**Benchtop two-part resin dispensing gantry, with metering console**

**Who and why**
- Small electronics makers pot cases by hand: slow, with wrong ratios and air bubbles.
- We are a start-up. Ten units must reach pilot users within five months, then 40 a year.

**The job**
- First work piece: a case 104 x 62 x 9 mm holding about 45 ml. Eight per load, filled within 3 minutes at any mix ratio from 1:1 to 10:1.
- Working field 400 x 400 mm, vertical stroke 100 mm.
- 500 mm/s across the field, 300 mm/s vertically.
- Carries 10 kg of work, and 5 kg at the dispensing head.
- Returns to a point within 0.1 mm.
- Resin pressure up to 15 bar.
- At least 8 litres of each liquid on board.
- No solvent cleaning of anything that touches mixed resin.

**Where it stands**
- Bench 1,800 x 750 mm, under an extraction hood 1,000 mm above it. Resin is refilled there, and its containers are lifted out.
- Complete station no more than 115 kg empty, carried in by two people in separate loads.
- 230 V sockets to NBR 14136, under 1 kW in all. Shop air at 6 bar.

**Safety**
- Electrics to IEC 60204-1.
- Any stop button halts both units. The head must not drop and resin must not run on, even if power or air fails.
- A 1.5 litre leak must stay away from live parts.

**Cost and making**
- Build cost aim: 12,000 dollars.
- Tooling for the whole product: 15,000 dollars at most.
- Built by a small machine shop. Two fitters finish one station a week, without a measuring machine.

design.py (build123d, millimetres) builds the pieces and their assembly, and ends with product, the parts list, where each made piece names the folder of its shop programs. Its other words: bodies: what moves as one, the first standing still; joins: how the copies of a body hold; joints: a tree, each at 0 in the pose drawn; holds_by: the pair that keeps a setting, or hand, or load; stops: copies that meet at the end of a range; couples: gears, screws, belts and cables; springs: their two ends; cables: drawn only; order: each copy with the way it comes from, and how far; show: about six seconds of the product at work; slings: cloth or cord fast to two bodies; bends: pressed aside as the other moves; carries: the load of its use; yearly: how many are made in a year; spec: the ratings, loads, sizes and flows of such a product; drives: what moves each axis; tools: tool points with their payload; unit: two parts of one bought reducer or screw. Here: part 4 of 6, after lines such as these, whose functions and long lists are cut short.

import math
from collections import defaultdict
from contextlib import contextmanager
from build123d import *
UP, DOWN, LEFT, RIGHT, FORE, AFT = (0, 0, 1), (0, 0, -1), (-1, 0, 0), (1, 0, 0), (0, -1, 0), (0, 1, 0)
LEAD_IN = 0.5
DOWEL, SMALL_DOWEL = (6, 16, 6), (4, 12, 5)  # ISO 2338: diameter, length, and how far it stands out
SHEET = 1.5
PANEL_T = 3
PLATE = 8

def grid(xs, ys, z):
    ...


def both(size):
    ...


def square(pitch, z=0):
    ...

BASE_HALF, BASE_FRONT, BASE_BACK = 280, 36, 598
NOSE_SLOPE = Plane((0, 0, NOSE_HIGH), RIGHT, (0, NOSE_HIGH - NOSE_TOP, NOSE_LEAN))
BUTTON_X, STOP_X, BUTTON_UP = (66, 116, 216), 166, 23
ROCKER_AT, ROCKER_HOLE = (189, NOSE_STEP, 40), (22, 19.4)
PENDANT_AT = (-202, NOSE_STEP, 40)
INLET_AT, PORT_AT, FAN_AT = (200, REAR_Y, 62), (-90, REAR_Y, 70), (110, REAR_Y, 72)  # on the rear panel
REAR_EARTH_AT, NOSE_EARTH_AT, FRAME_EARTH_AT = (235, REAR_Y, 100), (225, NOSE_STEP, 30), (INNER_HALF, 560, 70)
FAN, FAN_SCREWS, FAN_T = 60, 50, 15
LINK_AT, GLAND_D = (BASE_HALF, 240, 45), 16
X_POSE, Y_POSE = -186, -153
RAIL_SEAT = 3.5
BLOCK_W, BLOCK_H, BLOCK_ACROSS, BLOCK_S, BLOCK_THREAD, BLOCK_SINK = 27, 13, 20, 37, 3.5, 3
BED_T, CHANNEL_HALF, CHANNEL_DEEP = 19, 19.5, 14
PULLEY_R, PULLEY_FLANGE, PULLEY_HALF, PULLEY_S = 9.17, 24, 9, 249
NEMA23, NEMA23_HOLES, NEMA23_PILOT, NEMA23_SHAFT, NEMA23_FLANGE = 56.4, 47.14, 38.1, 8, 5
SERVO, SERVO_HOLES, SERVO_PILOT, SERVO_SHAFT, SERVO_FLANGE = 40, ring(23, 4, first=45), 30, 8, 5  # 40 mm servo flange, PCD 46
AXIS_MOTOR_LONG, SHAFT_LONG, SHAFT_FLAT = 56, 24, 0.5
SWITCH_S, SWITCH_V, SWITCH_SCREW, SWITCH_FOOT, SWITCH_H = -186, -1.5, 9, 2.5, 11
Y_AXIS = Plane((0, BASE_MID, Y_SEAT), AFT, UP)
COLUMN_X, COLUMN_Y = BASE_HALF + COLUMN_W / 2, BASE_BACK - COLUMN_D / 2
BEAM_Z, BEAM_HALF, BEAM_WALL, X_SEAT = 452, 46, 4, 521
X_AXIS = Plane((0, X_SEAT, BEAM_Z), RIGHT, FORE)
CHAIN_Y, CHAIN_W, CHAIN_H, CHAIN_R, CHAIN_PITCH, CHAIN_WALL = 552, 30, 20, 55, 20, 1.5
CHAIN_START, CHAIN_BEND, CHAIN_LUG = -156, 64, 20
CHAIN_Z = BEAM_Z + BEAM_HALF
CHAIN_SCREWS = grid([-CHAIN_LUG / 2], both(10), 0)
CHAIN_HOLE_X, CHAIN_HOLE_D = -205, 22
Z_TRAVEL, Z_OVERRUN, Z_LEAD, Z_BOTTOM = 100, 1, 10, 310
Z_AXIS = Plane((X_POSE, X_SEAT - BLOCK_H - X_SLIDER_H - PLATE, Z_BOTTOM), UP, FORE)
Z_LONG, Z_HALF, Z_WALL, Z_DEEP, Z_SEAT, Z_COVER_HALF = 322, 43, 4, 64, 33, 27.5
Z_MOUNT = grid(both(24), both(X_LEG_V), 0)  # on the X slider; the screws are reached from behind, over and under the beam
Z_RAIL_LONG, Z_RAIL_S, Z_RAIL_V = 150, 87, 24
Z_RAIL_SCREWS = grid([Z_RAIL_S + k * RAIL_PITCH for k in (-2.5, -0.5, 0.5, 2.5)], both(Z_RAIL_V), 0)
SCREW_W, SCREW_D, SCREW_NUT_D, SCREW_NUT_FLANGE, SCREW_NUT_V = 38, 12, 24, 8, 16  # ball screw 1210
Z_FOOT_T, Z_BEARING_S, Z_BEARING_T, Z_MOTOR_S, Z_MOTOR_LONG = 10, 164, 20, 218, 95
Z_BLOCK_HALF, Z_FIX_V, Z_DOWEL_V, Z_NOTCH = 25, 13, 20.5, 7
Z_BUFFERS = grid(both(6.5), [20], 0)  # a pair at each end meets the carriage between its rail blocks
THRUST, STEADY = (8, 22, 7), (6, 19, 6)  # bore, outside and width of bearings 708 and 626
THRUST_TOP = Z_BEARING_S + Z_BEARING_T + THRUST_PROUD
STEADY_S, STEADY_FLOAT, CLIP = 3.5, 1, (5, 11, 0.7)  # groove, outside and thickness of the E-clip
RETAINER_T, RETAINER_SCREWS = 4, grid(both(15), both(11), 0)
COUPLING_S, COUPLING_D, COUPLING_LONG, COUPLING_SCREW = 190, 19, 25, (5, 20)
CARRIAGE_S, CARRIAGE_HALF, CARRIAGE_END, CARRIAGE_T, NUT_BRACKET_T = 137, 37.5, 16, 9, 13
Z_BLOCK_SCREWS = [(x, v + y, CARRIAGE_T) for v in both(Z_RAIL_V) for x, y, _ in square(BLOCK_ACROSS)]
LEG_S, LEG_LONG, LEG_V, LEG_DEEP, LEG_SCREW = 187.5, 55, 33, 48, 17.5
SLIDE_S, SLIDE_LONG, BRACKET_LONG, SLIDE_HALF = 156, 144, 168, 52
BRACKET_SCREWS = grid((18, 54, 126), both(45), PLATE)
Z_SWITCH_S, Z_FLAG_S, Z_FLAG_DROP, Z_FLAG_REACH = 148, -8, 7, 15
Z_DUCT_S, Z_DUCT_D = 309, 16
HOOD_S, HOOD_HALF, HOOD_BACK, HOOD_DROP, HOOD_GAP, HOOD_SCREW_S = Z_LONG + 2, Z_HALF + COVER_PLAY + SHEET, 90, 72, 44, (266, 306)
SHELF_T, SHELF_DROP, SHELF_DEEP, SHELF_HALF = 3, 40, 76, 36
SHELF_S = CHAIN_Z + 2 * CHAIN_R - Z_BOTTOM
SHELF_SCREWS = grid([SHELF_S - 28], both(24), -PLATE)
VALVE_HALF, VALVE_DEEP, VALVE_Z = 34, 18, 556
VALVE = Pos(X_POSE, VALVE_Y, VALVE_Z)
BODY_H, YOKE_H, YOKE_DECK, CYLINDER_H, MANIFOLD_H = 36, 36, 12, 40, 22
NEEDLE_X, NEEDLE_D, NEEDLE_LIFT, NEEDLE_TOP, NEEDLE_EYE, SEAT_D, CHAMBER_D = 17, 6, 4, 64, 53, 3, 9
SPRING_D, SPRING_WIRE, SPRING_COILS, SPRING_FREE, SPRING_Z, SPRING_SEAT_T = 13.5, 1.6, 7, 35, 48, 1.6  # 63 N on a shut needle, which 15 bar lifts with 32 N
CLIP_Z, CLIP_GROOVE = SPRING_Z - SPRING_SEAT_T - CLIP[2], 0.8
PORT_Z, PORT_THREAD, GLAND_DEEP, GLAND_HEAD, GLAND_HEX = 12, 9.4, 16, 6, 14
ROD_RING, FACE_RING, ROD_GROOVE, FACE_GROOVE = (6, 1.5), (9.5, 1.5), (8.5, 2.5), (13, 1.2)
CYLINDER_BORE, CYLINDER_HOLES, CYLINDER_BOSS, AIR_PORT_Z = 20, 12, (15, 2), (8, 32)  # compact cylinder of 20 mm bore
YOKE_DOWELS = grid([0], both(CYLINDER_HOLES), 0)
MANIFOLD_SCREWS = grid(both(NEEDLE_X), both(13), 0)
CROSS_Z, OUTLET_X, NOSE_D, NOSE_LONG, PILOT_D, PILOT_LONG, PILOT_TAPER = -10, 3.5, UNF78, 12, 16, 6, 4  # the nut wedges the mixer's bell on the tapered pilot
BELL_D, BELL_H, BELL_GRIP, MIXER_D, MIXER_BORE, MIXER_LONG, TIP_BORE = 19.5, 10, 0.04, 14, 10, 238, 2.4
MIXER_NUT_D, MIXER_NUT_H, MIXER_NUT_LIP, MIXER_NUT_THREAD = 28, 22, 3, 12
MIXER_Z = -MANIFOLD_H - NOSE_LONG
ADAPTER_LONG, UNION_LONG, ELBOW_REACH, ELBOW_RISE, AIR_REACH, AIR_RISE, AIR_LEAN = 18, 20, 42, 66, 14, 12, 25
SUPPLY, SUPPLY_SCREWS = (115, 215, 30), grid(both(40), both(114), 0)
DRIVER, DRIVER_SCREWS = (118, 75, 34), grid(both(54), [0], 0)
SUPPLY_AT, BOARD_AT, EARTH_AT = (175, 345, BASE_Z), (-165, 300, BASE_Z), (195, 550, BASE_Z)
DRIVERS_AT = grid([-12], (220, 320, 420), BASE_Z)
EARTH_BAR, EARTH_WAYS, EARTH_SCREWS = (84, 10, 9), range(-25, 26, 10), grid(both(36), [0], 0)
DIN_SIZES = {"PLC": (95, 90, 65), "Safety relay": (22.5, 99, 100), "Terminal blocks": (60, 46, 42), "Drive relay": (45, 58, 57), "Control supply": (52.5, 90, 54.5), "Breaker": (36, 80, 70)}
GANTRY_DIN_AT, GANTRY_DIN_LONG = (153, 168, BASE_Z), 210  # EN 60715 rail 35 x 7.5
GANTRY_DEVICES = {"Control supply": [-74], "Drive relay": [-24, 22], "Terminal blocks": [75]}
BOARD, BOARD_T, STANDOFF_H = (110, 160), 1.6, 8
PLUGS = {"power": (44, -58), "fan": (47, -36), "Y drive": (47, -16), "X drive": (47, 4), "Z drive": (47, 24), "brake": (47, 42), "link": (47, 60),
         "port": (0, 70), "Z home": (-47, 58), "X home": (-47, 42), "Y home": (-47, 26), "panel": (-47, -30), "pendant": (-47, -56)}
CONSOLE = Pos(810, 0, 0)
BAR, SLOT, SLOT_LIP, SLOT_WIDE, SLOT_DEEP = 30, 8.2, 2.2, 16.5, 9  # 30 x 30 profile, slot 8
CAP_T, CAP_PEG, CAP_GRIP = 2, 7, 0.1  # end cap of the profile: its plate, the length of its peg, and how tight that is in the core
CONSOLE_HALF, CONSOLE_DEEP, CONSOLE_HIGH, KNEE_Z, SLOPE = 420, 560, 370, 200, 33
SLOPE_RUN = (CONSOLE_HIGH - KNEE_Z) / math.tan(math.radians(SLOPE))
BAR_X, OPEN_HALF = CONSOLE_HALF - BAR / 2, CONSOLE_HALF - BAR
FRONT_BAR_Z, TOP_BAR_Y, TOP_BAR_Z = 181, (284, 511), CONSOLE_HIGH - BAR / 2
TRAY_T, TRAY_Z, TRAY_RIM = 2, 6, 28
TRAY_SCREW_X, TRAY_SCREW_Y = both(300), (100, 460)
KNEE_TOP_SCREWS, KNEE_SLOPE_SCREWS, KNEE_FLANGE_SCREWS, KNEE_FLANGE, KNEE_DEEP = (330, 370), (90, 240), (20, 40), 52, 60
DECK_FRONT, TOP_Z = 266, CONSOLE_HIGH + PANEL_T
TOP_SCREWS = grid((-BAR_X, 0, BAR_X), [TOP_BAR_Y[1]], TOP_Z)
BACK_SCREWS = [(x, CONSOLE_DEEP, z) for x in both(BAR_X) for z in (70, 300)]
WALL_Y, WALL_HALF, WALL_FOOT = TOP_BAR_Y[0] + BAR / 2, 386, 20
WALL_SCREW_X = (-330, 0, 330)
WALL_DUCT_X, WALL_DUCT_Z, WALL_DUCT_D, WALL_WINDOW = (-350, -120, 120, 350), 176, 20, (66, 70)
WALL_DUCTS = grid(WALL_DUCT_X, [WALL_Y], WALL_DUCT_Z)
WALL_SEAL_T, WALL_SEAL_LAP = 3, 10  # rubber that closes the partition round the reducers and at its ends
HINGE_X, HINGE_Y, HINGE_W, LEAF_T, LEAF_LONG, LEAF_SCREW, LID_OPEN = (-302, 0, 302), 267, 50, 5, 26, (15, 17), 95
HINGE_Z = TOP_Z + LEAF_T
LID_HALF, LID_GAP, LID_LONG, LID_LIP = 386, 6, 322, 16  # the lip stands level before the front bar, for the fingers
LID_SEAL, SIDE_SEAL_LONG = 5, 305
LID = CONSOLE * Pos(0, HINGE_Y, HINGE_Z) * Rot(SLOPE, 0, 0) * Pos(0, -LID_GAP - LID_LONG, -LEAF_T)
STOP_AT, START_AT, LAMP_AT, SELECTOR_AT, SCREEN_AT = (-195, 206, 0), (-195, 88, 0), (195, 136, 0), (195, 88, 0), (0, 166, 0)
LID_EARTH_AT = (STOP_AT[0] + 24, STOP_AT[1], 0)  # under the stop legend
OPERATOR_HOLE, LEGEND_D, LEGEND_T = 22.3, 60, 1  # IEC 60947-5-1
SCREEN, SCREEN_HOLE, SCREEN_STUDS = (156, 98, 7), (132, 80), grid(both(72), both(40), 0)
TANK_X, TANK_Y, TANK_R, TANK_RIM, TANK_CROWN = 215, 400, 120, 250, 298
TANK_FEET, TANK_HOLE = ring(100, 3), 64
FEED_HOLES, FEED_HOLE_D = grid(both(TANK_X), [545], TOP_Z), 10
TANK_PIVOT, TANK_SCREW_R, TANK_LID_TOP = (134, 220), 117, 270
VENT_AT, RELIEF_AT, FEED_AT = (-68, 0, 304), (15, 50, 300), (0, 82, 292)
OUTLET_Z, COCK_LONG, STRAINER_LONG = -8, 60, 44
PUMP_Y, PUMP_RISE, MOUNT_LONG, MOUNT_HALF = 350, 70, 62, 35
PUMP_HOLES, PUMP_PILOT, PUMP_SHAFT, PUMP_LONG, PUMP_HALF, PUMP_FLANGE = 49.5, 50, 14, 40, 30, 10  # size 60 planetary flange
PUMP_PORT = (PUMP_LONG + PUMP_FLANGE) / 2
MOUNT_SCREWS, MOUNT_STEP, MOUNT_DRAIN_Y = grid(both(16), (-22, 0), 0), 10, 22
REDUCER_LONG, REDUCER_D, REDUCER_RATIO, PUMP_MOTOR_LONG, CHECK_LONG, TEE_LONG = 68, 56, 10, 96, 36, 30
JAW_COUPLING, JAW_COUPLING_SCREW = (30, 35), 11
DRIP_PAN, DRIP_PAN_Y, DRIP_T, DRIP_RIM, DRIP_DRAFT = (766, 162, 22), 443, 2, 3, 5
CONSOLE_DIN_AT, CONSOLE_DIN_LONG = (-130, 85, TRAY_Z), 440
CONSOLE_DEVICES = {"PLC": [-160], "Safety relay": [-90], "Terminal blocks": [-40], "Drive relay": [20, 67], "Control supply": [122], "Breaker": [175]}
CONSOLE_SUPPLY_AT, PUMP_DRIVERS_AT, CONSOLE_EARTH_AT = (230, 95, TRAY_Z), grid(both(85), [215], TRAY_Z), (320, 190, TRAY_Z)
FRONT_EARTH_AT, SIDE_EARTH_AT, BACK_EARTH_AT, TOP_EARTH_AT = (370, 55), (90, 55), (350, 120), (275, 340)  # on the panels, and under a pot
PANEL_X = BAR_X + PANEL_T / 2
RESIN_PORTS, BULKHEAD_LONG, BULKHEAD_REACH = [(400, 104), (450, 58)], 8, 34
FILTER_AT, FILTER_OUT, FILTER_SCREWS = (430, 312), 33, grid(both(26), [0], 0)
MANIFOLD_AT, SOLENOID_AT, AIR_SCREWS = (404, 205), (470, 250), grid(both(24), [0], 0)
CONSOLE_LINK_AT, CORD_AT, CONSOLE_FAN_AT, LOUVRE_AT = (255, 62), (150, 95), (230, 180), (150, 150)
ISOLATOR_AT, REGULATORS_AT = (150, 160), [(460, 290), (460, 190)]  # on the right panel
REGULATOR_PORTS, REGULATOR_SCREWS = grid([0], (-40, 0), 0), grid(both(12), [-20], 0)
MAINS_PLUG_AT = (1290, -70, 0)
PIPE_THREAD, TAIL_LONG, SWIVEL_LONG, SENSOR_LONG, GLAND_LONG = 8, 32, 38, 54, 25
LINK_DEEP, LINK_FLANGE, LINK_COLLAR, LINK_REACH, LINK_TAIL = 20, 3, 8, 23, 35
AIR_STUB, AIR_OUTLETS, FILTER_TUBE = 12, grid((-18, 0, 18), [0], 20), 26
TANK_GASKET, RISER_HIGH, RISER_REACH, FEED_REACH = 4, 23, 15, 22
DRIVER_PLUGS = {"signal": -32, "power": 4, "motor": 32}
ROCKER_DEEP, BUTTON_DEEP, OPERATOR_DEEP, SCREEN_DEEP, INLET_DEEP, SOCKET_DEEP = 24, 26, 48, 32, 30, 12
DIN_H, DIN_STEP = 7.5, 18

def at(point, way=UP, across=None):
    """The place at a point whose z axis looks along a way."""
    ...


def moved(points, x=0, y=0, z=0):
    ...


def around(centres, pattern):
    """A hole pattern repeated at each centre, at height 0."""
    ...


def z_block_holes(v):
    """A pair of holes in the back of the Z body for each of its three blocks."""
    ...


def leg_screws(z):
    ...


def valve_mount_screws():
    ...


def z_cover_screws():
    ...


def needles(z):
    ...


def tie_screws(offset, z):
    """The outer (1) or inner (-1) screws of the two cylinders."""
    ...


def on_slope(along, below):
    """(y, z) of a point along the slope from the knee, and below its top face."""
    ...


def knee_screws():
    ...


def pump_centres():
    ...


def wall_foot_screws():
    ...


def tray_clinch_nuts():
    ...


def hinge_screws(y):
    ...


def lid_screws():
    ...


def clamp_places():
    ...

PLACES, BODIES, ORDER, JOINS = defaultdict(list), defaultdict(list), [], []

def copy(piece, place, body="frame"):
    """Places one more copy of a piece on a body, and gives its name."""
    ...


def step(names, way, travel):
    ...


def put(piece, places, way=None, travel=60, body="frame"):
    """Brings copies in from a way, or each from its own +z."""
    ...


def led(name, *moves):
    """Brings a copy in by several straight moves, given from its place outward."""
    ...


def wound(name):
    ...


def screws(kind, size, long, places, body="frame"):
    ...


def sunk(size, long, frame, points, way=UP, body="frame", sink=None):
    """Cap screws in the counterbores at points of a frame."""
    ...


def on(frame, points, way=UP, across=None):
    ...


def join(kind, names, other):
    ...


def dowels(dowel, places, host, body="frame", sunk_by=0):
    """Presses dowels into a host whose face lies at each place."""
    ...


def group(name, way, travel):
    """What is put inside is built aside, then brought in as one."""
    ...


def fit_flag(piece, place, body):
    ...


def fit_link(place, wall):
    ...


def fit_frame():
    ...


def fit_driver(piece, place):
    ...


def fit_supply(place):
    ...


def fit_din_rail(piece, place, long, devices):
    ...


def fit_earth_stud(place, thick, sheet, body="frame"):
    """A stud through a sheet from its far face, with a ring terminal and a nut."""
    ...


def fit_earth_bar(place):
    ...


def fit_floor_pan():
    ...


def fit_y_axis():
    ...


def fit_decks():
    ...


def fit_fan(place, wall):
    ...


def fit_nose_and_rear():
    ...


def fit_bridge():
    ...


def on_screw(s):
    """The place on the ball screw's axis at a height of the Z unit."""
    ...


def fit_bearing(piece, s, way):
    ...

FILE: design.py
def fit_z_unit():
    frame, carriage = Z_AXIS.location, Z_AXIS.location * Pos(CARRIAGE_S, 0, BLOCK_H)
    motor = on_screw(Z_MOTOR_S + PLATE) * at((0, 0, 0), DOWN, FORE)
    with group("z unit", FORE, 100):
        channel, = put("Z body", frame, body="carriage")
        join("snap", put("Z grommet", frame * at((Z_DUCT_S, 0, -PLATE), DOWN), body="carriage"), channel)
        put("Z rail", [frame * Pos(Z_RAIL_S, v, 0) for v in both(Z_RAIL_V)], travel=90, body="carriage")
        screws("Cap", 3, 8, on(frame, moved(Z_RAIL_SCREWS, z=RAIL_SEAT)), "carriage")
        switch = frame * Pos(Z_SWITCH_S, 0, 0)
        put("Home switch", switch, travel=90, body="carriage")
        screws("Button", 3, 6, on(switch, grid(both(SWITCH_SCREW), [0], SWITCH_FOOT)), "carriage")
        put("Z rail block", [frame * Pos(CARRIAGE_S, v, 0) for v in both(Z_RAIL_V)], DOWN, 200, "head")
        with group("z carriage", FORE, 100):
            dowels(SMALL_DOWEL, on(carriage, grid([0], both(Z_RAIL_V), CARRIAGE_T)), *put("Z carriage", carriage, body="head"), "head")
            put("Nut bracket", on_screw(CARRIAGE_S - NUT_BRACKET_T / 2), FORE, body="head")
            sunk(4, 10, carriage, grid([0], both(SCREW_NUT_V), 0), DOWN, "head")
            fit_flag("Z flag", carriage * Pos(Z_FLAG_S, 0, 0), "head")
        screws("Button", 3, 12, on(carriage, Z_BLOCK_SCREWS), "head")
        nut = on_screw(CARRIAGE_S + NUT_BRACKET_T / 2)
        spindle, _ = step([copy("Ball screw", on_screw(0), "z screw"), copy("Ball nut", nut, "head")], UP, 340)
        screws("Cap", 4, 16, on(nut, grid(both(SCREW_NUT_V), [0], SCREW_NUT_FLANGE)), "head")
        with group("bearing block", UP, 180):
            put("Bearing block", on_screw(Z_BEARING_S), body="carriage")
            put("Z buffer", on(on_screw(Z_BEARING_S), Z_BUFFERS, DOWN), body="carriage")
        for k in (2, 1):
            fit_bearing("Thrust bearing", THRUST_TOP - k * THRUST[2], UP)
        put("Lock nut", on_screw(THRUST_TOP), body="z screw")
        put("Bearing retainer", on_screw(THRUST_TOP), body="carriage")
        screws("Button", 3, 8, on(on_screw(THRUST_TOP + RETAINER_T), RETAINER_SCREWS), "carriage")
        fit_bearing("Floating bearing", STEADY_S, DOWN)
        join("snap", put("E-clip", on_screw(STEADY_S - CLIP[2]) * Rot(0, 0, 90), FORE, 20, "z screw"), spindle)
        with group("z foot", DOWN, 40):
            put("Z foot", on_screw(0), body="carriage")
            put("Z buffer", on(on_screw(Z_FOOT_T), Z_BUFFERS), body="carriage")
        put("Z coupling", on_screw(COUPLING_S), body="z screw")
        with group("z motor", UP, 130):
            put("Z motor plate", on_screw(Z_MOTOR_S), body="carriage")
            step([copy("Z motor", motor, "carriage"), copy("Z rotor", motor, "z screw")], UP, 60)
            screws("Cap", 4, 12, on(motor, moved(SERVO_HOLES, z=-SERVO_FLANGE), DOWN), "carriage")
        dowels(SMALL_DOWEL, on(frame, z_block_holes(Z_DOWEL_V), DOWN), channel, "carriage", SMALL_DOWEL[2] + 1)
        sunk(4, 12, frame, z_block_holes(Z_FIX_V), DOWN, "carriage")
        screws("Set", 4, 6, on(on_screw(COUPLING_S), [(0, SHAFT_FLAT - d / 2 - 6, z) for d, z in zip((6, SERVO_SHAFT), COUPLING_SCREW)], FORE), "z screw")
        put("Chain shelf", Pos(X_POSE, Z_AXIS.origin.Y + PLATE, Z_BOTTOM + SHELF_S), AFT, body="carriage")
        screws("Button", 4, 8, on(frame, moved(SHELF_SCREWS, z=-SHELF_T), DOWN), "carriage")
    screws("Cap", 5, 20, on(X_AXIS.location * Pos(X_POSE, 0, BLOCK_H), Z_MOUNT, DOWN), "carriage")
    chain = Pos(0, CHAIN_Y, CHAIN_Z)
    put("Cable chain", chain, AFT, 80)
    screws("Button", 3, 6, on(chain, moved(CHAIN_SCREWS, CHAIN_START, z=CHAIN_WALL)))
    screws("Button", 3, 6, on(chain, moved(CHAIN_SCREWS, CHAIN_START, z=2 * CHAIN_R + CHAIN_WALL)), "carriage")
    cover = frame * Pos(0, 0, Z_DEEP)
    put("Z cover", cover, body="carriage")
    screws("Button", 3, 8, on(cover, z_cover_screws()), "carriage")
    put("Hood", frame * Pos(HOOD_S, 0, 0) * at((0, 0, 0), RIGHT, FORE), travel=90, body="carriage")
    for side in both(1):
        screws("Button", 3, 8, on(frame, grid(HOOD_SCREW_S, [side * HOOD_HALF], -PLATE / 2), (0, side, 0)), "carriage")


def air_port(side, level):
    """The frame of a push-in fitting on the left (-1) or right (1) cylinder; level 0 is the lower port, whose branch leans back."""
    lean = math.radians(0 if level else AIR_LEAN)
    return VALVE * at((side * (VALVE_HALF - 0.1), 0, BODY_H + YOKE_H + AIR_PORT_Z[level]), (side, 0, 0), (0, math.sin(lean), math.cos(lean)))


def valve_hose_end(side):
    return VALVE * at((side * (VALVE_HALF + ADAPTER_LONG + (UNION_LONG if side < 0 else 0)), 0, PORT_Z), (side, 0, 0), UP)

def fit_valve():
    top = BODY_H + YOKE_H
    block, = put("Valve body", VALVE, body="head")
    put("Rod seal", on(VALVE, needles(BODY_H - GLAND_DEEP - (ROD_GROOVE[1] + LEAD_IN) / 2)), body="head")
    put("Gland", on(VALVE, needles(BODY_H), UP, AFT), body="head")
    dowels(SMALL_DOWEL, on(VALVE, moved(YOKE_DOWELS, z=BODY_H)), block, "head")
    put("Yoke", VALVE * Pos(0, 0, BODY_H), body="head")
    for side, line in ((-1, "A"), (1, "B")):
        foot, needle = VALVE * Pos(side * NEEDLE_X, 0, 0), f"needle {line}"
        cylinder = foot * Pos(0, 0, top) * Rot(0, 0, 90 - 90 * side)
        with group(f"cylinder {line}", UP, 90):
            step([copy("Valve cylinder", cylinder, "head"), copy("Valve piston", cylinder, needle)], UP, 60)
            stem, = put("Needle", foot, DOWN, body=needle)
            put("Closing spring", foot * Pos(0, 0, SPRING_Z), DOWN, 80, "head")
            put("Spring seat", foot * Pos(0, 0, SPRING_Z), DOWN, body=needle)
            join("snap", put("E-clip", foot * Pos(0, 0, CLIP_Z) * Rot(0, 0, 90), FORE, 20, needle), stem)
    sunk(4, 80, VALVE, tie_screws(1, top + CYLINDER_H), body="head")
    sunk(4, 45, VALVE, tie_screws(-1, top + CYLINDER_H), body="head")
    put("Face seal", on(VALVE, needles(FACE_GROOVE[1] / 2)), DOWN, body="head")
    with group("manifold", DOWN, 60):
        manifold, = put("Manifold", VALVE, body="head")
        join("press", put("Needle seat", on(VALVE, needles(0)), body="head"), manifold)
    sunk(4, 25, VALVE, moved(MANIFOLD_SCREWS, z=-MANIFOLD_H), DOWN, "head")
    for side in both(1):
        put("Port plug", VALVE * at((side * VALVE_HALF, 0, CROSS_Z), (side, 0, 0)), body="head")
        put("Port adapter", VALVE * at((side * VALVE_HALF, 0, PORT_Z), (side, 0, 0), UP), body="head")
        put("Air elbow" if side < 0 else "Air tee", [air_port(side, level) for level in (0, 1)], body="head")


def fit_head():
    frame = Z_AXIS.location
    slide = frame * Pos(SLIDE_S, 0, BLOCK_H + CARRIAGE_T + LEG_DEEP)
    bracket = slide * Pos(0, 0, PLATE)
    put("Z leg", [frame * Pos(LEG_S, v, BLOCK_H + CARRIAGE_T) for v in both(LEG_V)], body="head")
    put("Z slide", slide, body="head")
    sunk(4, 60, slide, moved(leg_screws(PLATE), -SLIDE_S), body="head")
    with group("valve", FORE, 80):
        fit_valve()
        put("Head bracket", bracket, AFT, body="head")
        sunk(5, 10, bracket, valve_mount_screws(), DOWN, "head")
    sunk(5, 10, bracket, BRACKET_SCREWS, body="head")
    put("Union", valve_hose_end(-1) * Pos(0, 0, -UNION_LONG), travel=20, body="head")
    put("Hose end A", valve_hose_end(-1), travel=20, body="head")
    put("Hose end B", valve_hose_end(1), travel=20, body="head")
    with group("mixer", DOWN, 30):
        put("Mixer", VALVE * Pos(0, 0, MIXER_Z), body="head")
        put("Mixer nut", VALVE * Pos(0, 0, MIXER_Z - BELL_H - MIXER_NUT_LIP), DOWN, 260, "head")


# ---------------------------------------------------------------- console
def fit_bar(piece, place, way, nuts=(), cover=None):
    """A bar of the frame, with the slot nuts (point on its face, way out) that slide into it first."""
    if not nuts:
        name, = put(piece, CONSOLE * place, way)
    else:
        along = place.x_axis.direction
        with group(f"{piece.lower()} {len(PLACES[piece]) + 1}", way, 60):
            name, = put(piece, CONSOLE * place)
            put("Slot nut", [CONSOLE * at(point, out, along) for point, out in nuts], -along, 2 * CONSOLE_HALF)
    if cover:
        SLOT_COVERS.append((cover, CONSOLE * place, name))


def tray_screws():
    """(point on the sill, way out) of each screw through the tray's rim, side by side: front, rear, left, right."""
    ends = [[((x, y, BAR / 2), way) for x in TRAY_SCREW_X] for y, way in ((BAR, AFT), (CONSOLE_DEEP - BAR, FORE))]
    return ends + [[((side * OPEN_HALF, y, BAR / 2), (-side, 0, 0)) for y in TRAY_SCREW_Y] for side in both(1)]


def into_slots(spots, thick, long=10):
    return screws("Button", 5, long, [CONSOLE * at(point, way) * Pos(0, 0, thick) for point, way in spots])


def frame_screws(points, way):
    put("Button screw M8x40", [place * Pos(0, 0, -SLOT_DEEP) for place in on(CONSOLE, points, way)], travel=55)


def pump_place(x):
    return CONSOLE * at((x, PUMP_Y + MOUNT_LONG / 2, TRAY_Z + PUMP_RISE), FORE, RIGHT)


def pump_motor_place(x):
    return CONSOLE * at((x, PUMP_Y - MOUNT_LONG / 2 - REDUCER_LONG, TRAY_Z + PUMP_RISE), AFT, DOWN)


def outlet_block_place(x):
    return pump_place(x) * at((PUMP_HALF + CHECK_LONG, 0, -PUMP_PORT), RIGHT, UP)


def pump_ports(x):
    """The places of the inlet tail, the sensor and the outlet tail."""
    block = outlet_block_place(x)
    return (pump_place(x) * at((0, PUMP_HALF, -PUMP_PORT), AFT), block * at((0, -TEE_LONG / 2, TEE_LONG / 2), FORE), block * at((-TEE_LONG / 2, 0, TEE_LONG / 2), LEFT))


def fit_pump(x, line):
    axis, pump, motor, turning = CONSOLE * Pos(x, PUMP_Y, TRAY_Z + PUMP_RISE), pump_place(x), pump_motor_place(x), f"pump {line}"
    reducer, coupling = axis * at((0, -MOUNT_LONG / 2, 0), AFT, LEFT), axis * at((0, 0, 0), AFT, LEFT)
    inlet, sensor, outlet = pump_ports(x)
    with group(turning, UP, 150):
        put("Pump mount", CONSOLE * Pos(x, PUMP_Y, TRAY_Z))
        step([copy("Reducer", reducer), copy("Reducer output", reducer, turning), copy("Reducer input", motor, f"rotor {line}")], FORE, 60)
        put("Jaw coupling", coupling, travel=80, body=turning)
        step([copy("Gear pump", pump), copy("Pump shaft", pump, turning)], AFT, 60)
        screws("Cap", 5, 80, on(pump, square(PUMP_HOLES, -PUMP_FLANGE), DOWN))
        put("Set screw M5x8", on(coupling, [(0, PUMP_SHAFT / 2 - SHAFT_FLAT + 8, z) for z in both(JAW_COUPLING_SCREW)], AFT), travel=40, body=turning)
        step([copy("Pump motor", motor), copy("Pump rotor", motor, f"rotor {line}")], FORE, 60)
        screws("Cap", 4, 12, on(motor, square(NEMA23_HOLES, -NEMA23_FLANGE), DOWN))
        put("Check valve", outlet_block_place(x) * Pos(0, 0, -CHECK_LONG))
        put("Outlet block", outlet_block_place(x))
        put("Pressure sensor", sensor)
        put("Hose tail", [inlet, outlet])


def fit_console_floor():
    under = CONSOLE * Pos(0, 0, TRAY_Z - TRAY_T)
    front, rear, left, right = tray_screws()
    tray, = put("Tray", CONSOLE)
    join("press", put("Clinch nut", on(under, tray_clinch_nuts(), DOWN)), tray)
    fit_bar("Sill", at((-CONSOLE_HALF, BAR / 2, BAR / 2), UP, RIGHT), FORE, front)
    SLOT_COVERS.append(("Sill cover", CONSOLE * at((-CONSOLE_HALF, BAR / 2, BAR / 2), FORE, RIGHT), "Sill-1"))
    fit_bar("Sill", at((-CONSOLE_HALF, CONSOLE_DEEP - BAR / 2, BAR / 2), UP, RIGHT), AFT, rear)
    fit_bar("Side sill", at((-BAR_X, BAR, BAR / 2), UP, AFT), LEFT, left)
    fit_bar("Side sill", at((BAR_X, BAR, BAR / 2), UP, AFT), RIGHT, right)
    into_slots(front + rear + left + right, TRAY_T)
    join("rests", put("Drip pan", CONSOLE * Pos(0, DRIP_PAN_Y, TRAY_Z)), tray)
    for x, line in zip(both(TANK_X), "AB"):
        fit_pump(x, line)
    screws("Button", 5, 10, on(under, around(pump_centres(), MOUNT_SCREWS), DOWN))
    wall = copy("Partition", CONSOLE)
    led(wall, (0, -150, 0), (0, 0, 130))
    join("snap", put("Partition grommet", on(CONSOLE, WALL_DUCTS, FORE)), wall)
    join("glue", [wound(copy("Reducer collar", CONSOLE * at((x, WALL_Y, TRAY_Z + PUMP_RISE), FORE, RIGHT))) for x in both(TANK_X)], wall)  # self-adhesive
    screws("Button", 4, 6, on(CONSOLE, moved(wall_foot_screws(), z=TRAY_Z + SHEET)))
    fit_supply(CONSOLE_SUPPLY)
    for point in PUMP_DRIVERS_AT:
        fit_driver("Pump driver", CONSOLE * Pos(point))
    fit_earth_bar(CONSOLE * Pos(CONSOLE_EARTH_AT))
    fit_din_rail("Console DIN rail", CONSOLE * Pos(CONSOLE_DIN_AT), CONSOLE_DIN_LONG, CONSOLE_DEVICES)


def on_side(side, point, inside=False):
    """The place at (y, z) of the left (-1) or right (1) panel, with z away from it and y up."""
    way = -side if inside else side
    return CONSOLE * at((side * (PANEL_X - PANEL_T * inside), *point), (way, 0, 0), (0, way, 0))


def side_earth(side):
    return CONSOLE * at((side * PANEL_X, *SIDE_EARTH_AT), (-side, 0, 0), AFT)


def console_hose_end(port):
    return on_side(-1, port) * Pos(0, 0, BULKHEAD_LONG) * Rot(0, 0, 90)


def swivel_place(port):
    """The hose end on the inner end of a bulkhead union."""
    return on_side(-1, port) * at((0, 0, PIPE_THREAD - BULKHEAD_REACH), DOWN, RIGHT)


def fit_filter(place):
    step([copy("Filter regulator", place), copy("Regulator knob", place * at((0, 26, FILTER_OUT), AFT)), copy("Filter bowl", place * at((0, -14, FILTER_OUT), FORE)),
          copy("Air inlet", place * Pos(0, 0, FILTER_OUT + 18))], LEFT, 60)
    screws("Button", 4, 8, on(place, moved(FILTER_SCREWS, z=-PANEL_T), DOWN))


def fit_panels():
    with group("front panel", UP, 200):
        place = CONSOLE * at((0, BAR / 2, 0), FORE, RIGHT)
        fit_earth_stud(FRONT_EARTH, PANEL_T, *put("Front panel", place))
        wound(copy("Front gasket", place))
    with group("left panel", UP, 380):
        place = CONSOLE * Plane.YZ.offset(-BAR_X).location
        fit_earth_stud(side_earth(-1), PANEL_T, *put("Left panel", place))
        wound(copy("Side gasket", place))
        put("Bulkhead union", [on_side(-1, port) for port in RESIN_PORTS])
        put("Bulkhead nut", [on_side(-1, port, True) for port in RESIN_PORTS])
        put("Swivel tail", [swivel_place(port) for port in RESIN_PORTS])
        fit_link(CONSOLE_LINK, PANEL_T)
        for piece, point in (("Air manifold", MANIFOLD_AT), ("Solenoid valve", SOLENOID_AT)):
            put(piece, on_side(-1, point, True))
            screws("Button", 4, 8, on(on_side(-1, point), AIR_SCREWS))
        fit_filter(on_side(-1, FILTER_AT))
    with group("right panel", UP, 380):
        place = CONSOLE * Plane.YZ.offset(BAR_X).location
        fit_earth_stud(side_earth(1), PANEL_T, *put("Right panel", place))
        wound(copy("Side gasket", place))
        for piece, nut, point in (("Cable gland", "Gland nut", CORD_AT), ("Isolator", "Operator nut", ISOLATOR_AT)):
            put(piece, on_side(1, point))
            put(nut, on_side(1, point, True))
        for point in REGULATORS_AT:
            put("Tank regulator", on_side(1, point))
            screws("Button", 4, 8, on(on_side(1, point), moved(REGULATOR_SCREWS, z=-PANEL_T), DOWN))
        fit_fan(on_side(1, CONSOLE_FAN_AT, True), PANEL_T)


def fit_console_frame():
    knees = {side: [((side * OPEN_HALF, y, z), (-side, 0, 0)) for y, z in knee_screws()] for side in both(1)}
    flanges = {side: [((side * (OPEN_HALF - x), BAR, FRONT_BAR_Z), AFT) for x in KNEE_FLANGE_SCREWS] for side in both(1)}
    backs = [(point, AFT) for point in BACK_SCREWS]
    tops = [(point, UP) for point in moved(TOP_SCREWS, z=-PANEL_T)]
    hinges = [(point, UP) for point in moved(hinge_screws(TOP_BAR_Y[0]), z=CONSOLE_HIGH)]
    walls = [(point, AFT) for point in grid(WALL_SCREW_X[::2], [WALL_Y], TOP_BAR_Z)]
    uphill = Rot(SLOPE, 0, 0)
    for side, piece, nuts in ((-1, "Left post", backs[:2]), (1, "Right post", backs[2:])):
        fit_bar(piece, at((side * BAR_X, BAR / 2, BAR), FORE, UP), UP, cover="Post cover")
        fit_bar("Rear post", at((side * BAR_X, CONSOLE_DEEP - BAR / 2, BAR), FORE, UP), UP, nuts)
    frame_screws(grid(both(BAR_X), (BAR / 2, CONSOLE_DEEP - BAR / 2), 0), DOWN)
    fit_panels()
    fit_bar("Cross bar", at((-OPEN_HALF, BAR / 2, FRONT_BAR_Z), FORE, RIGHT), UP, flanges[-1] + flanges[1], "Cross bar cover")
    for side, hand, nut in ((-1, "Left", tops[0]), (1, "Right", tops[2])):
        fit_bar("Slope bar", Pos(side * BAR_X, *on_slope(0, BAR / 2)) * uphill * Rot(0, 0, 90), uphill.z_axis.direction, knees[side][2:], "Slope cover")
        fit_bar(f"{hand} top bar", at((side * BAR_X, SLOPE_RUN, TOP_BAR_Z), UP, AFT), UP, knees[side][:2] + [nut])
        put(f"{hand} knee plate", CONSOLE * Pos(side * OPEN_HALF, 0, 0), UP, 220)
        into_slots(knees[side] + flanges[side], PANEL_T)
    frame_screws(grid(both(BAR_X), [CONSOLE_DEEP - BAR / 2], CONSOLE_HIGH), UP)
    for y, nuts in zip(TOP_BAR_Y, (hinges + walls, tops[1:2])):
        fit_bar("Cross bar", at((-OPEN_HALF, y, TOP_BAR_Z), UP, RIGHT), UP, nuts)
    for side in both(1):
        frame_screws([(side * CONSOLE_HALF, BAR / 2, FRONT_BAR_Z), *grid([side * CONSOLE_HALF], TOP_BAR_Y, TOP_BAR_Z)], (side, 0, 0))
    into_slots(walls, SHEET)
    for side in both(1):
        place = at((0, WALL_Y + SHEET + (WALL_SEAL_T if side > 0 else 0), 0), (0, -side, 0), (side, 0, 0))
        join("glue", put("Partition strip", CONSOLE * place, AFT, 20), "Partition-1")  # self-adhesive
    for piece, port in zip(("Hose end A", "Hose end B"), RESIN_PORTS):
        put(piece, console_hose_end(port), travel=12)
    return tops, hinges, backs


def tank_place(x):
    return CONSOLE * Pos(x, TANK_Y, TOP_Z)


def strainer_place(x):
    return tank_place(x) * at((0, 0, OUTLET_Z - COCK_LONG), DOWN, LEFT)


def fit_tank(x):
    tank = tank_place(x)
    clamps = [tank * place for place in clamp_places()]
    wings = [place * Pos(TANK_SCREW_R, 0, TANK_LID_TOP) * Rot(0, 0, 45 + 90 * k) for k, place in enumerate(clamps)]
    step([copy("Tank", tank), copy("Tank gasket", tank * Pos(0, 0, TANK_RIM)), copy("Tank lid", tank),
          *[copy("Lid clamp", place) for place in clamps], *[copy("Wing screw", place) for place in wings]], UP, 60)
    put("Riser", tank * Pos(VENT_AT))
    cock = tank * Pos(VENT_AT) * at((-RISER_REACH, 0, RISER_HIGH), LEFT, UP)
    step([copy("Vent cock", cock), copy("Vent lever", cock)], LEFT, 20)
    put("Relief valve", tank * Pos(RELIEF_AT))
    put("Feed elbow", tank * Pos(FEED_AT))
    put("Outlet cock", tank * at((0, 0, OUTLET_Z), DOWN, LEFT))
    put("Strainer", strainer_place(x))
    put("Swivel tail", strainer_place(x) * Pos(0, 0, STRAINER_LONG))


def hinge_place(x):
    return CONSOLE * Pos(x, HINGE_Y, HINGE_Z)


def fit_lid():
    fit_earth_stud(LID_EARTH, PANEL_T, *put("Lid", LID, body="lid"), "lid")
    put("Stop legend", LID * Pos(STOP_AT), body="lid")
    for piece, point, lift in (("Console stop button", STOP_AT, LEGEND_T), ("Start button", START_AT, 0), ("Pilot lamp", LAMP_AT, 0), ("Selector", SELECTOR_AT, 0)):
        put(piece, LID * Pos(point) * Pos(0, 0, lift), body="lid")
        put("Operator nut", LID * Pos(point) * at((0, 0, -PANEL_T), DOWN, RIGHT), body="lid")
    screen = LID * Pos(SCREEN_AT)
    glass = screen * Pos(0, 0, SCREEN[2] - 1.5)
    case, *fronts = step([copy("Touch panel", screen, "lid"), copy("Key foil", glass, "lid"), copy("Display", glass, "lid")], LID.z_axis.direction, 60)
    join("glue", fronts, case)  # bonded by the panel's maker
    put("Nut M4", on(screen, moved(SCREEN_STUDS, z=-PANEL_T), DOWN, AFT), body="lid")
    for x in HINGE_X:
        step([copy("Fixed leaf", hinge_place(x)), copy("Lid leaf", hinge_place(x) * Rot(SLOPE, 0, 0), "lid")], LID.z_axis.direction, 30)
    screws("Button", 5, 16, on(LID, moved(lid_screws(), z=LEAF_T)), "lid")
    put("Locking nut M5", on(LID, moved(lid_screws(), z=-PANEL_T), DOWN, RIGHT), body="lid")


def fit_lid_seals():
    """Sponge strips close the slots behind and beside the lid."""
    rear = at((LID_SEAL - OPEN_HALF, TOP_BAR_Y[0] - BAR / 2, CONSOLE_HIGH - 1 - LID_SEAL / 2), FORE, RIGHT)
    join("glue", put("Hinge seal", CONSOLE * rear, travel=20), "Cross bar-2")  # self-adhesive
    uphill = (0, math.cos(math.radians(SLOPE)), math.sin(math.radians(SLOPE)))
    for k, side in enumerate(both(1), 1):
        place = at((side * OPEN_HALF, *on_slope(LID_SEAL, 0.5 + LID_SEAL / 2)), (-side, 0, 0), uphill)
        join("glue", put("Side seal", CONSOLE * place, travel=20), f"Slope bar-{k}")


def fit_console():
    with group("console", UP, 50):
        fit_console_floor()
        tops, hinges, backs = fit_console_frame()
    for piece, place, host in SLOT_COVERS:
        join("snap", put(piece, place, travel=10), host)
    for sill, y in (("Sill-1", BAR / 2), ("Sill-2", CONSOLE_DEEP - BAR / 2)):
        join("press", put("End cap", [CONSOLE * at((side * CONSOLE_HALF, y, BAR / 2), (side, 0, 0), UP) for side in both(1)], travel=2 * CAP_PEG), sill)
    fit_lid_seals()
    with group("console top", UP, 180):
        top, = put("Console top", CONSOLE * Pos(0, 0, CONSOLE_HIGH))
        fit_earth_stud(TOP_EARTH, PANEL_T, top)
        join("snap", put("Tube grommet", on(CONSOLE, FEED_HOLES)), top)
        for x, line in zip(both(TANK_X), "AB"):
            with group(f"pot {line}", UP, 180):
                fit_tank(x)
            screws("Cap", 6, 12, on(tank_place(x), moved(TANK_FEET, z=-PANEL_T), DOWN))
    into_slots(tops, PANEL_T)
    with group("lid", (0, -0.6, 0.8), 90):
        fit_lid()
    into_slots(hinges, PANEL_T + LEAF_T, 16)
    with group("back panel", AFT, 40):
        fit_earth_stud(BACK_EARTH, PANEL_T, *put("Back panel", CONSOLE * at((0, CONSOLE_DEEP + PANEL_T, 0), FORE, RIGHT)))
    into_slots(backs, PANEL_T)
    put("Link plug", [GANTRY_LINK, CONSOLE_LINK], travel=12)
    put("Mains plug", Pos(MAINS_PLUG_AT))


SLOT_COVERS = []
BOARD_PLACE = Pos(BOARD_AT) * Pos(0, 0, STANDOFF_H - SHEET)
CONSOLE_SUPPLY = CONSOLE * Pos(CONSOLE_SUPPLY_AT) * Rot(0, 0, -90)
FRAME_EARTH, NOSE_EARTH = at(FRAME_EARTH_AT, LEFT, DOWN), at(NOSE_EARTH_AT, AFT, UP)
FRONT_EARTH, LID_EARTH = CONSOLE * at((FRONT_EARTH_AT[0], (BAR - PANEL_T) / 2, FRONT_EARTH_AT[1]), AFT, UP), LID * at(LID_EARTH_AT, DOWN, RIGHT)
TOP_EARTH, BACK_EARTH = CONSOLE * at((*TOP_EARTH_AT, TOP_Z), DOWN, RIGHT), CONSOLE * at((BACK_EARTH_AT[0], CONSOLE_DEEP + PANEL_T, BACK_EARTH_AT[1]), FORE, UP)
GANTRY_LINK, CONSOLE_LINK = at(LINK_AT, RIGHT, AFT), on_side(-1, CONSOLE_LINK_AT) * Rot(0, 0, 180)
with group("base", UP, 50):
    fit_frame()
    fit_floor_pan()
fit_y_axis()
fit_nose_and_rear()
fit_bridge()
fit_decks()
fit_z_unit()
fit_head()
fit_console()


# ================================================================ cables, hoses and tubes
def lead(d, finish, *corners):
    """A run through corners, each rounded to 3.3 diameters; a body's name among them holds for the corners after it."""
    body, points = "frame", []
    for corner in corners:
        if isinstance(corner, str):
            body = corner
        else:
            points.append((body, Vector(corner)))
    ways = [(b - a).normalized() for (_, a), (_, b) in zip(points, points[1:])]
    through = [(*points[0], ways[0])]
    for (body, point), before, after in zip(points[1:], ways, ways[1:]):
        reach = 3.3 * d * math.tan(math.radians(before.get_angle(after) / 2))
        through += [(body, point - before * reach, before), (body, point + after * reach, after)]
    return cable(d, finish, through + [(*points[-1], ways[-1])])


def cable(d, finish, through):
    rounded = lambda vector, digits: [round(v, digits) for v in Vector(vector)]
    return {"d": d, "finish": finish, "through": [[body, rounded(point, 1), rounded(Vector(way).normalized(), 3)] for body, point, way in through]}


def of(place, *point):
    """A point of a placed piece, in the product's frame."""
    return (place * Pos(*point)).position


def above(point, z):
    return (*tuple(point)[:2], z)


def jumper(d, finish, start, end, z, *between):
    """Rises from one plug to a height, crosses by way of the points (x, y) between, and comes down on another."""
    return lead(d, finish, start, above(start, z), *[(*point, z) for point in between], above(end, z), end)


def plug(name):
    return of(BOARD_PLACE, *PLUGS[name], BOARD_T)


def driver_plug(place, name):
    return of(place, DRIVER_PLUGS[name], 7 - DRIVER[1] / 2, DRIVER[2])


def supply_terminal(place, x):
    return of(place, x, 8 - SUPPLY[1] / 2, SUPPLY[2] - 8)


def din_terminals(rail, devices):
    """For each device in turn, what gives its terminal on the front (-1) or rear (1) step, at an offset along the rail."""
    def terminal(piece, x):
        _, long, high = DIN_SIZES[piece]
        return lambda row, offset=0: of(rail, x + offset, row * (long / 2 - 7), DIN_H + high - DIN_STEP)
    return [terminal(piece, x) for piece, xs in devices.items() for x in xs]


def earth_ways(place):
    return [of(place, x, 0, EARTH_BAR[2]) for x in EARTH_WAYS]


def from_way(way, z, *rest):
    """An earth wire that rises from its own way of the bar to a height."""
    return lead(3, EARTH, way, above(way, z), *rest)


def lug(place, sheet=0):
    """The last two corners of a wire that runs into the ring terminal on a sheet."""
    return [of(place, reach, 0, sheet + 3) for reach in (28, 16)]


def up_the_column(y, z, level):
    """From the bay through the rear cross member and the left column, to a height inside the beam."""
    return [(-200, 470, z), (-200, y, z), (-COLUMN_X, y, z), (-COLUMN_X, y, level)]


def through_chain(y):
    """Round the bend of the chain, in the lane at y."""
    low, bend = CHAIN_Z + CHAIN_H / 2, [Rot(0, -a, 0) for a in (0, 90, 180)]
    return [("frame" if k < 2 else "carriage", of(Pos(CHAIN_BEND, y, low + CHAIN_R) * turn, 0, 0, -CHAIN_R), turn.x_axis.direction) for k, turn in enumerate(bend)]


def to_z_unit(d, start, y, z, *rest):
    """A lead from the bay to the Z unit."""
    low, high = CHAIN_Z + CHAIN_H / 2, CHAIN_Z + CHAIN_H / 2 + 2 * CHAIN_R
    first = lead(d, BLACK, start, above(start, z), *up_the_column(y, z, BEAM_Z + 10), (CHAIN_HOLE_X, y, BEAM_Z + 10), (CHAIN_HOLE_X, y, low), (CHAIN_START, y, low))
    last = lead(d, BLACK, "carriage", (CHAIN_START, y, high), (rest[0][0], y, high), *rest)
    return {**first, "through": first["through"] + cable(d, BLACK, through_chain(y))["through"] + last["through"]}


def gantry_cables():
    supply, (y_driver, x_driver, z_driver) = Pos(SUPPLY_AT), [Pos(point) for point in DRIVERS_AT]
    control, relay, first_relay, block = din_terminals(Pos(GANTRY_DIN_AT), GANTRY_DEVICES)
    earth, link = earth_ways(Pos(EARTH_AT)), of(GANTRY_LINK, 0, 0, -LINK_DEEP)
    behind_nose = lambda x, deep: NOSE_SLOPE.from_local_coords((x, BUTTON_UP, -deep))
    inlet = lambda x, z: Vector(INLET_AT) + (x, -SHEET - INLET_DEEP, z)
    rocker = lambda x: Vector(ROCKER_AT) + (x, ROCKER_DEEP, 0)
    y_motor = of(Y_AXIS.location, PULLEY_S, -NEMA23 / 2 - 6, 8 - BED_T - AXIS_MOTOR_LONG)
    x_motor = of(X_AXIS.location, PULLEY_S - NEMA23 / 2 - 6, 0, 8 - BED_T - AXIS_MOTOR_LONG)
    y_switch, x_switch = (of(axis.location, SWITCH_S, SWITCH_V, -CHANNEL_DEEP) for axis in (Y_AXIS, X_AXIS))
    z_motor = of(on_screw(Z_MOTOR_S + PLATE + Z_MOTOR_LONG - 8), 0, SERVO / 2 + 6, 0)
    z_switch = of(Z_AXIS.location, Z_SWITCH_S + 13, 0, 2)
    duct_z = Z_BOTTOM + Z_DUCT_S
    return [
        lead(5, BLACK, inlet(0, 6), (200, 480, 68), (218, 200, 80), (205, 90, 80), rocker(5) + (0, 20, 0), rocker(5)),
        lead(5, BLACK, rocker(-5), rocker(-5) + (0, 20, 0), (184, 85, 70), (228, 120, 72), above(block(-1, 8), 72), block(-1, 8)),
        jumper(5, BLACK, block(1, 24), first_relay(1, 12), 104),
        jumper(5, BLACK, first_relay(-1, 12), relay(-1, 12), 100),
        jumper(5, BLACK, relay(1, 12), supply_terminal(supply, 40), 92),
        jumper(4, BLACK, block(1, 14), control(1), 114),
        from_way(earth[3], INLET_AT[2] - 8, inlet(0, -8)),
        from_way(earth[0], REAR_EARTH_AT[2], (194, BASE_BACK - 3, REAR_EARTH_AT[2]), Vector(REAR_EARTH_AT) + (-16, -SHEET - 3, 0)),
        from_way(earth[5], 42, *lug(FRAME_EARTH)),
        from_way(earth[4], 45, (207, 500, 45), (248, 440, 62), (248, 140, 72), (228, 125, 62), (225, 60, 60), *lug(NOSE_EARTH, SHEET)),
        from_way(earth[2], 50, (190, 500, 50), (225, 440, 64), above(block(1, 6), 64), block(1, 6)),
        *[jumper(4, RED, supply_terminal(supply, -10 * k), driver_plug(place, "power"), 92, (95, place.position.Y + 10)) for k, place in enumerate((y_driver, x_driver, z_driver), 1)],
        jumper(4, RED, control(-1, -15), plug("power"), 88),
        *[jumper(4, GREY, plug(f"{axis} drive"), driver_plug(place, "signal"), 68) for axis, place in zip("YXZ", (y_driver, x_driver, z_driver))],
        lead(6, BLACK, driver_plug(y_driver, "motor"), above(driver_plug(y_driver, "motor"), 76), (85, 470, 76), (85, 520, y_motor.Z), (85, y_motor.Y, y_motor.Z), y_motor),
        lead(6, BLACK, driver_plug(x_driver, "motor"), above(driver_plug(x_driver, "motor"), 77), *up_the_column(542, 77, BEAM_Z - 18), (-260, 556, BEAM_Z - 18), (-200, 562, BEAM_Z - 18),
             (150, x_motor.Y, x_motor.Z), x_motor),
        to_z_unit(6, driver_plug(z_driver, "motor"), 554, 77, (X_POSE, 520, duct_z), (X_POSE, 500, z_motor.Z), z_motor),
        jumper(3, BLACK, plug("brake"), first_relay(1, -14), 97),
        jumper(3, BLACK, first_relay(-1, -14), relay(-1, -14), 84),
        jumper(3, BLACK, relay(1, -14), driver_plug(z_driver, "motor") + (-8, 0, 0), 100),
        jumper(3, GREY, driver_plug(z_driver, "signal") + (8, 0, 0), block(1, -18), 103),
        to_z_unit(3, plug("Z home"), 547, 83, (X_POSE, 520, duct_z), (X_POSE, 504, duct_z - 4), (X_POSE, z_switch.Y - 8, duct_z - 4), (X_POSE, z_switch.Y - 8, 585), (X_POSE, z_switch.Y - 4, 560), (X_POSE, z_switch.Y - 1, 548),
                  z_switch + (0, -1, 0)),
        lead(3, BLACK, plug("X home"), above(plug("X home"), 71), *up_the_column(548, 71, BEAM_Z - 10), (-270, 558, BEAM_Z - 10), (x_switch.X, 558, x_switch.Z), x_switch),
        lead(3, BLACK, plug("Y home"), above(plug("Y home"), 84), above(y_switch, 84), y_switch),
        *[lead(3, GREY, behind_nose(x, BUTTON_DEEP), behind_nose(x, BUTTON_DEEP + 42), (x, 122, 80), (x - 30, 140, 96), above(plug("panel"), 96), plug("panel")) for x in BUTTON_X],
        lead(4, RED, behind_nose(STOP_X, BUTTON_DEEP), behind_nose(STOP_X, BUTTON_DEEP + 42), above(block(-1, -10), 80), block(-1, -10)),
        lead(4, GREY, Vector(PENDANT_AT) + (0, SHEET + SOCKET_DEEP, 0), (-202, 60, 40), (-202, 95, 60), above(plug("pendant"), 60), plug("pendant")),
        lead(6, GREY, Vector(PORT_AT) + (0, -SHEET - SOCKET_DEEP, 0), (PORT_AT[0], 480, PORT_AT[2]), above(plug("port"), PORT_AT[2]), plug("port")),
        lead(4, RED, Vector(FAN_AT) + (-28, -SHEET - FAN_T, 0), (FAN_AT[0] - 28, 480, FAN_AT[2]), (-80, 460, FAN_AT[2]), above(plug("fan"), FAN_AT[2]), plug("fan")),
        jumper(4, GREY, block(1, -24), plug("link"), 102),
        jumper(4, RED, block(-1, -24), first_relay(-1), 90),
        jumper(4, RED, first_relay(1), relay(1), 86),
        lead(7, BLACK, block(1, -10), above(block(1, -10), 112), (205, link.Y, 112), link - (20, 0, 0), link),
    ]


def in_console(x, y, z):
    return of(CONSOLE, x, y, z)


def link_cable():
    """Fourteen cores: both stop channels out and back, the coils and the mirror contacts of the gantry's drive relays, dispense, ready, fault, the gantry's 24 V, 0 V and a spare.
    Its slack lies in a loop on the bench between the two units."""
    start, end = (of(place, LINK_TAIL, 0, LINK_REACH) for place in (GANTRY_LINK, CONSOLE_LINK))
    return lead(7, BLACK, start, start + (0, 35, 0), (326, 390, 4), (326, 520, 4), (380, 520, 4), (380, 400, 4), end + (0, 35, 0), end)

def console_cables():
    plc, safety, block, relay, first_relay, control, breaker = din_terminals(CONSOLE * Pos(CONSOLE_DIN_AT), CONSOLE_DEVICES)
    earth, link = earth_ways(CONSOLE * Pos(CONSOLE_EARTH_AT)), of(CONSOLE_LINK, 0, 0, -LINK_DEEP)
    (cord_y, cord_z), isolator = CORD_AT, of(on_side(1, ISOLATOR_AT), 0, 0, -OPERATOR_DEEP)
    cord = in_console(OPEN_HALF + 8, cord_y, cord_z)  # its sheath ends behind the gland
    duct = lambda k, shift=0: [in_console(WALL_DUCT_X[k] + shift, WALL_Y + y, WALL_DUCT_Z) for y in both(41)]
    fan, coil = of(on_side(1, CONSOLE_FAN_AT, True), 0, 28, FAN_T), of(on_side(-1, SOLENOID_AT, True), -20, 30, 19)
    cables = [
        lead(8, BLACK, Vector(MAINS_PLUG_AT) + (0, 0, 8), (MAINS_PLUG_AT[0], 20, 8), (1296, cord_y, cord_z), cord),
        lead(5, BLACK, cord, in_console(330, cord_y, cord_z), in_console(330, cord_y, isolator.Z - 5), isolator - (0, 0, 5)),
        lead(5, BLACK, isolator + (0, 0, 6), isolator + (-60, 0, 6), above(breaker(1), isolator.Z + 6), breaker(1)),
        from_way(earth[5], 60, in_console(345, cord_y, cord_z), cord),
        from_way(earth[4], 55, in_console(385, 140, 55), *lug(side_earth(1), PANEL_T)),
        from_way(earth[3], 60, in_console(FRONT_EARTH_AT[0], 60, 83), *lug(FRONT_EARTH, PANEL_T)),
        from_way(earth[2], WALL_DUCT_Z, *duct(3, 2), in_console(350, 450, 90), in_console(350, 520, 190), above(lug(BACK_EARTH, PANEL_T)[0], 190), lug(BACK_EARTH, PANEL_T)[1]),
        from_way(earth[1], WALL_DUCT_Z, *duct(3, -2), in_console(348, TOP_EARTH_AT[1], CONSOLE_HIGH - 3), lug(TOP_EARTH, PANEL_T)[1]),
        from_way(earth[0], 108, in_console(270, 140, 108), in_console(-60, 140, 108), above(block(1, 26), 108), block(1, 26)),
        lead(3, EARTH, block(1, -12), above(block(1, -12), 70), in_console(-205, 143, 70), in_console(-380, 143, 55), *lug(side_earth(-1), PANEL_T)),
        lead(3, EARTH, "lid", *lug(LID_EARTH, PANEL_T)[::-1], of(LID, -100, LID_LONG - 40, -62), "frame", in_console(-48, 262, 215), above(block(1, -4), 160), block(1, -4)),
        jumper(5, BLACK, breaker(-1, 8), first_relay(-1, 12), 112),
        jumper(5, BLACK, first_relay(1, 12), relay(1, 12), 86),
        jumper(5, BLACK, relay(-1, 12), supply_terminal(CONSOLE_SUPPLY, 40), 122),
        jumper(4, BLACK, breaker(-1, -8), control(-1), 100),
        jumper(4, RED, control(1), block(1, 18), 96),
        jumper(4, RED, safety(1, 7), relay(1, -12), 124),
        jumper(4, RED, relay(-1, -12), first_relay(-1, -12), 92),
        jumper(4, RED, block(-1, -20), safety(-1, 7), 132),
        jumper(4, GREY, block(-1, -8), plc(-1, 35), 140),
        jumper(3, GREY, safety(1, -7), plc(1, 40), 128),
        lead(7, BLACK, link, link + (36, 0, 0), in_console(-320, 160, 125), in_console(-230, 142, 125), above(block(1, -22), 125), block(1, -22)),
        lead(4, RED, fan, fan + (-30, 0, 0), above(block(1, 8), fan.Z), block(1, 8)),
        lead(4, GREY, coil, coil + (22, 0, 0), *duct(0)[::-1], above(plc(1, -25), WALL_DUCT_Z), plc(1, -25)),
    ]
    for k, (x, point) in enumerate(zip(both(TANK_X), PUMP_DRIVERS_AT)):
        driver, motor, sensor = CONSOLE * Pos(point), of(pump_motor_place(x), -NEMA23 / 2 - 6, 0, 8 - PUMP_MOTOR_LONG), of(pump_ports(x)[1], 0, 0, SENSOR_LONG)
        cables += [jumper(4, RED, supply_terminal(CONSOLE_SUPPLY, -20 - 10 * k), driver_plug(driver, "power"), 118),
                   jumper(4, GREY, plc(1, 10 * k - 10), driver_plug(driver, "signal"), 134),
                   jumper(7, BLACK, driver_plug(driver, "motor"), motor, 146),
                   jumper(4, GREY, sensor, plc(1, 20 + 10 * k), WALL_DUCT_Z, *[tuple(point)[:2] for point in duct(k + 1)[::-1]])]
    on_lid = [(STOP_AT, OPERATOR_DEEP - LEGEND_T, safety(-1)), (START_AT, OPERATOR_DEEP, safety(-1, -7)), (LAMP_AT, OPERATOR_DEEP, plc(-1, 5)), (SELECTOR_AT, OPERATOR_DEEP, plc(-1, 15)),
              (SCREEN_AT, SCREEN_DEEP, plc(-1, -15))]
    for k, (point, deep, end) in enumerate(on_lid):
        start = Pos(point) * Pos(0, 0, -deep)
        cables.append(lead(4, GREY, "lid", of(LID * start, 0, 0, 0), of(LID * start, 0, 0, -24), of(LID, 0.6 * point[0], LID_LONG - 40, -62), "frame",
                           in_console(-40 + 8 * k, 262, 215), above(end, 160), end))
    return cables


def resin_hoses():
    """From each pot to its pump, from the pump to the left panel, and in two free arches to the valve."""
    hoses = []
    for x, port, lane in zip(both(TANK_X), RESIN_PORTS, (497, 512)):
        inlet, _, outlet = (of(place, 0, 0, TAIL_LONG) for place in pump_ports(x))
        pot, panel = of(strainer_place(x), 0, 0, STRAINER_LONG + SWIVEL_LONG), of(swivel_place(port), 0, 0, SWIVEL_LONG)
        hoses += [cable(HOSE_D, BLACK, [("frame", pot, DOWN), ("frame", inlet, DOWN)]),
                  cable(HOSE_D, BLACK, [("frame", outlet, AFT), ("frame", (outlet.X + outlet.Y - lane, lane, outlet.Z), LEFT), ("frame", in_console(-TANK_X, lane, outlet.Z), LEFT), ("frame", panel, LEFT)])]
    for side, port, arch in zip(both(1), RESIN_PORTS, ARCHES):
        ends = [of(place, ELBOW_RISE, 0, ELBOW_REACH) for place in (valve_hose_end(side), console_hose_end(port))]
        hoses.append(cable(HOSE_D, BLACK, [("head", ends[0], UP), *arch, ("frame", ends[1], DOWN)]))
    return hoses


def air_tubes():
    tubes, manifold, solenoid = [], on_side(-1, MANIFOLD_AT, True), on_side(-1, SOLENOID_AT, True)
    for level in (0, 1):
        left, right = air_port(-1, level), air_port(1, level)
        up, ends = left.x_axis.direction, [of(place, AIR_RISE, 0, AIR_REACH) for place in (left, right)]
        crown = (ends[0] + ends[1]) / 2 + up * (30 if level else 54)
        tubes.append(cable(4, BLUE, [("head", ends[0], up), ("head", crown, RIGHT), ("head", ends[1], -up)]))
        beside = [(body, Vector(point) + (-4 - 2 * level, 9 + 4 * level, 0), way) for body, point, way in ARCHES[1][:-1]]
        tubes.append(cable(4, BLACK, [("head", of(right, 0, 0, AIR_REACH + AIR_RISE), RIGHT), *beside, ("frame", of(solenoid, 8 - 16 * level, 0, -AIR_STUB), RIGHT)]))
    outlet, inlet = of(on_side(-1, FILTER_AT), FILTER_TUBE, -16, FILTER_OUT), of(manifold, 0, 0, -AIR_STUB)
    tubes.append(lead(6, BLUE, outlet, above(outlet, inlet.Z), inlet))
    ports = [of(manifold, x, y, z + AIR_STUB) for x, y, z in AIR_OUTLETS]
    valve = of(solenoid, 0, 0, 20 + AIR_STUB)
    tubes.append(lead(6, BLUE, ports[2], ports[2] + (30, 0, 0), valve + (30, 0, 0), valve))
    for port, point, x, rise in zip(ports[1::-1], REGULATORS_AT, both(TANK_X), FEED_HOLES):
        inlet, outlet = (of(on_side(1, point), *moved([stub], z=-AIR_STUB)[0]) for stub in REGULATOR_PORTS)
        feed, rise = of(tank_place(x) * Pos(FEED_AT), 0, FEED_REACH, 8), in_console(*rise)
        tubes += [lead(6, BLUE, port, port + (70, 0, 0), (port.X + 130, inlet.Y, inlet.Z), inlet),
                  lead(6, BLUE, outlet, outlet - (50, 0, 0), in_console(280, 530, outlet.Z), above(rise, outlet.Z), above(rise, feed.Z), feed)]
    return tubes


BLACK, GREY, RED, BLUE, EARTH = "black rubber", "grey plastic", "#b02018 plastic", "#2a6fd0 plastic", "#7fb030 plastic"
HOSE_D = 12
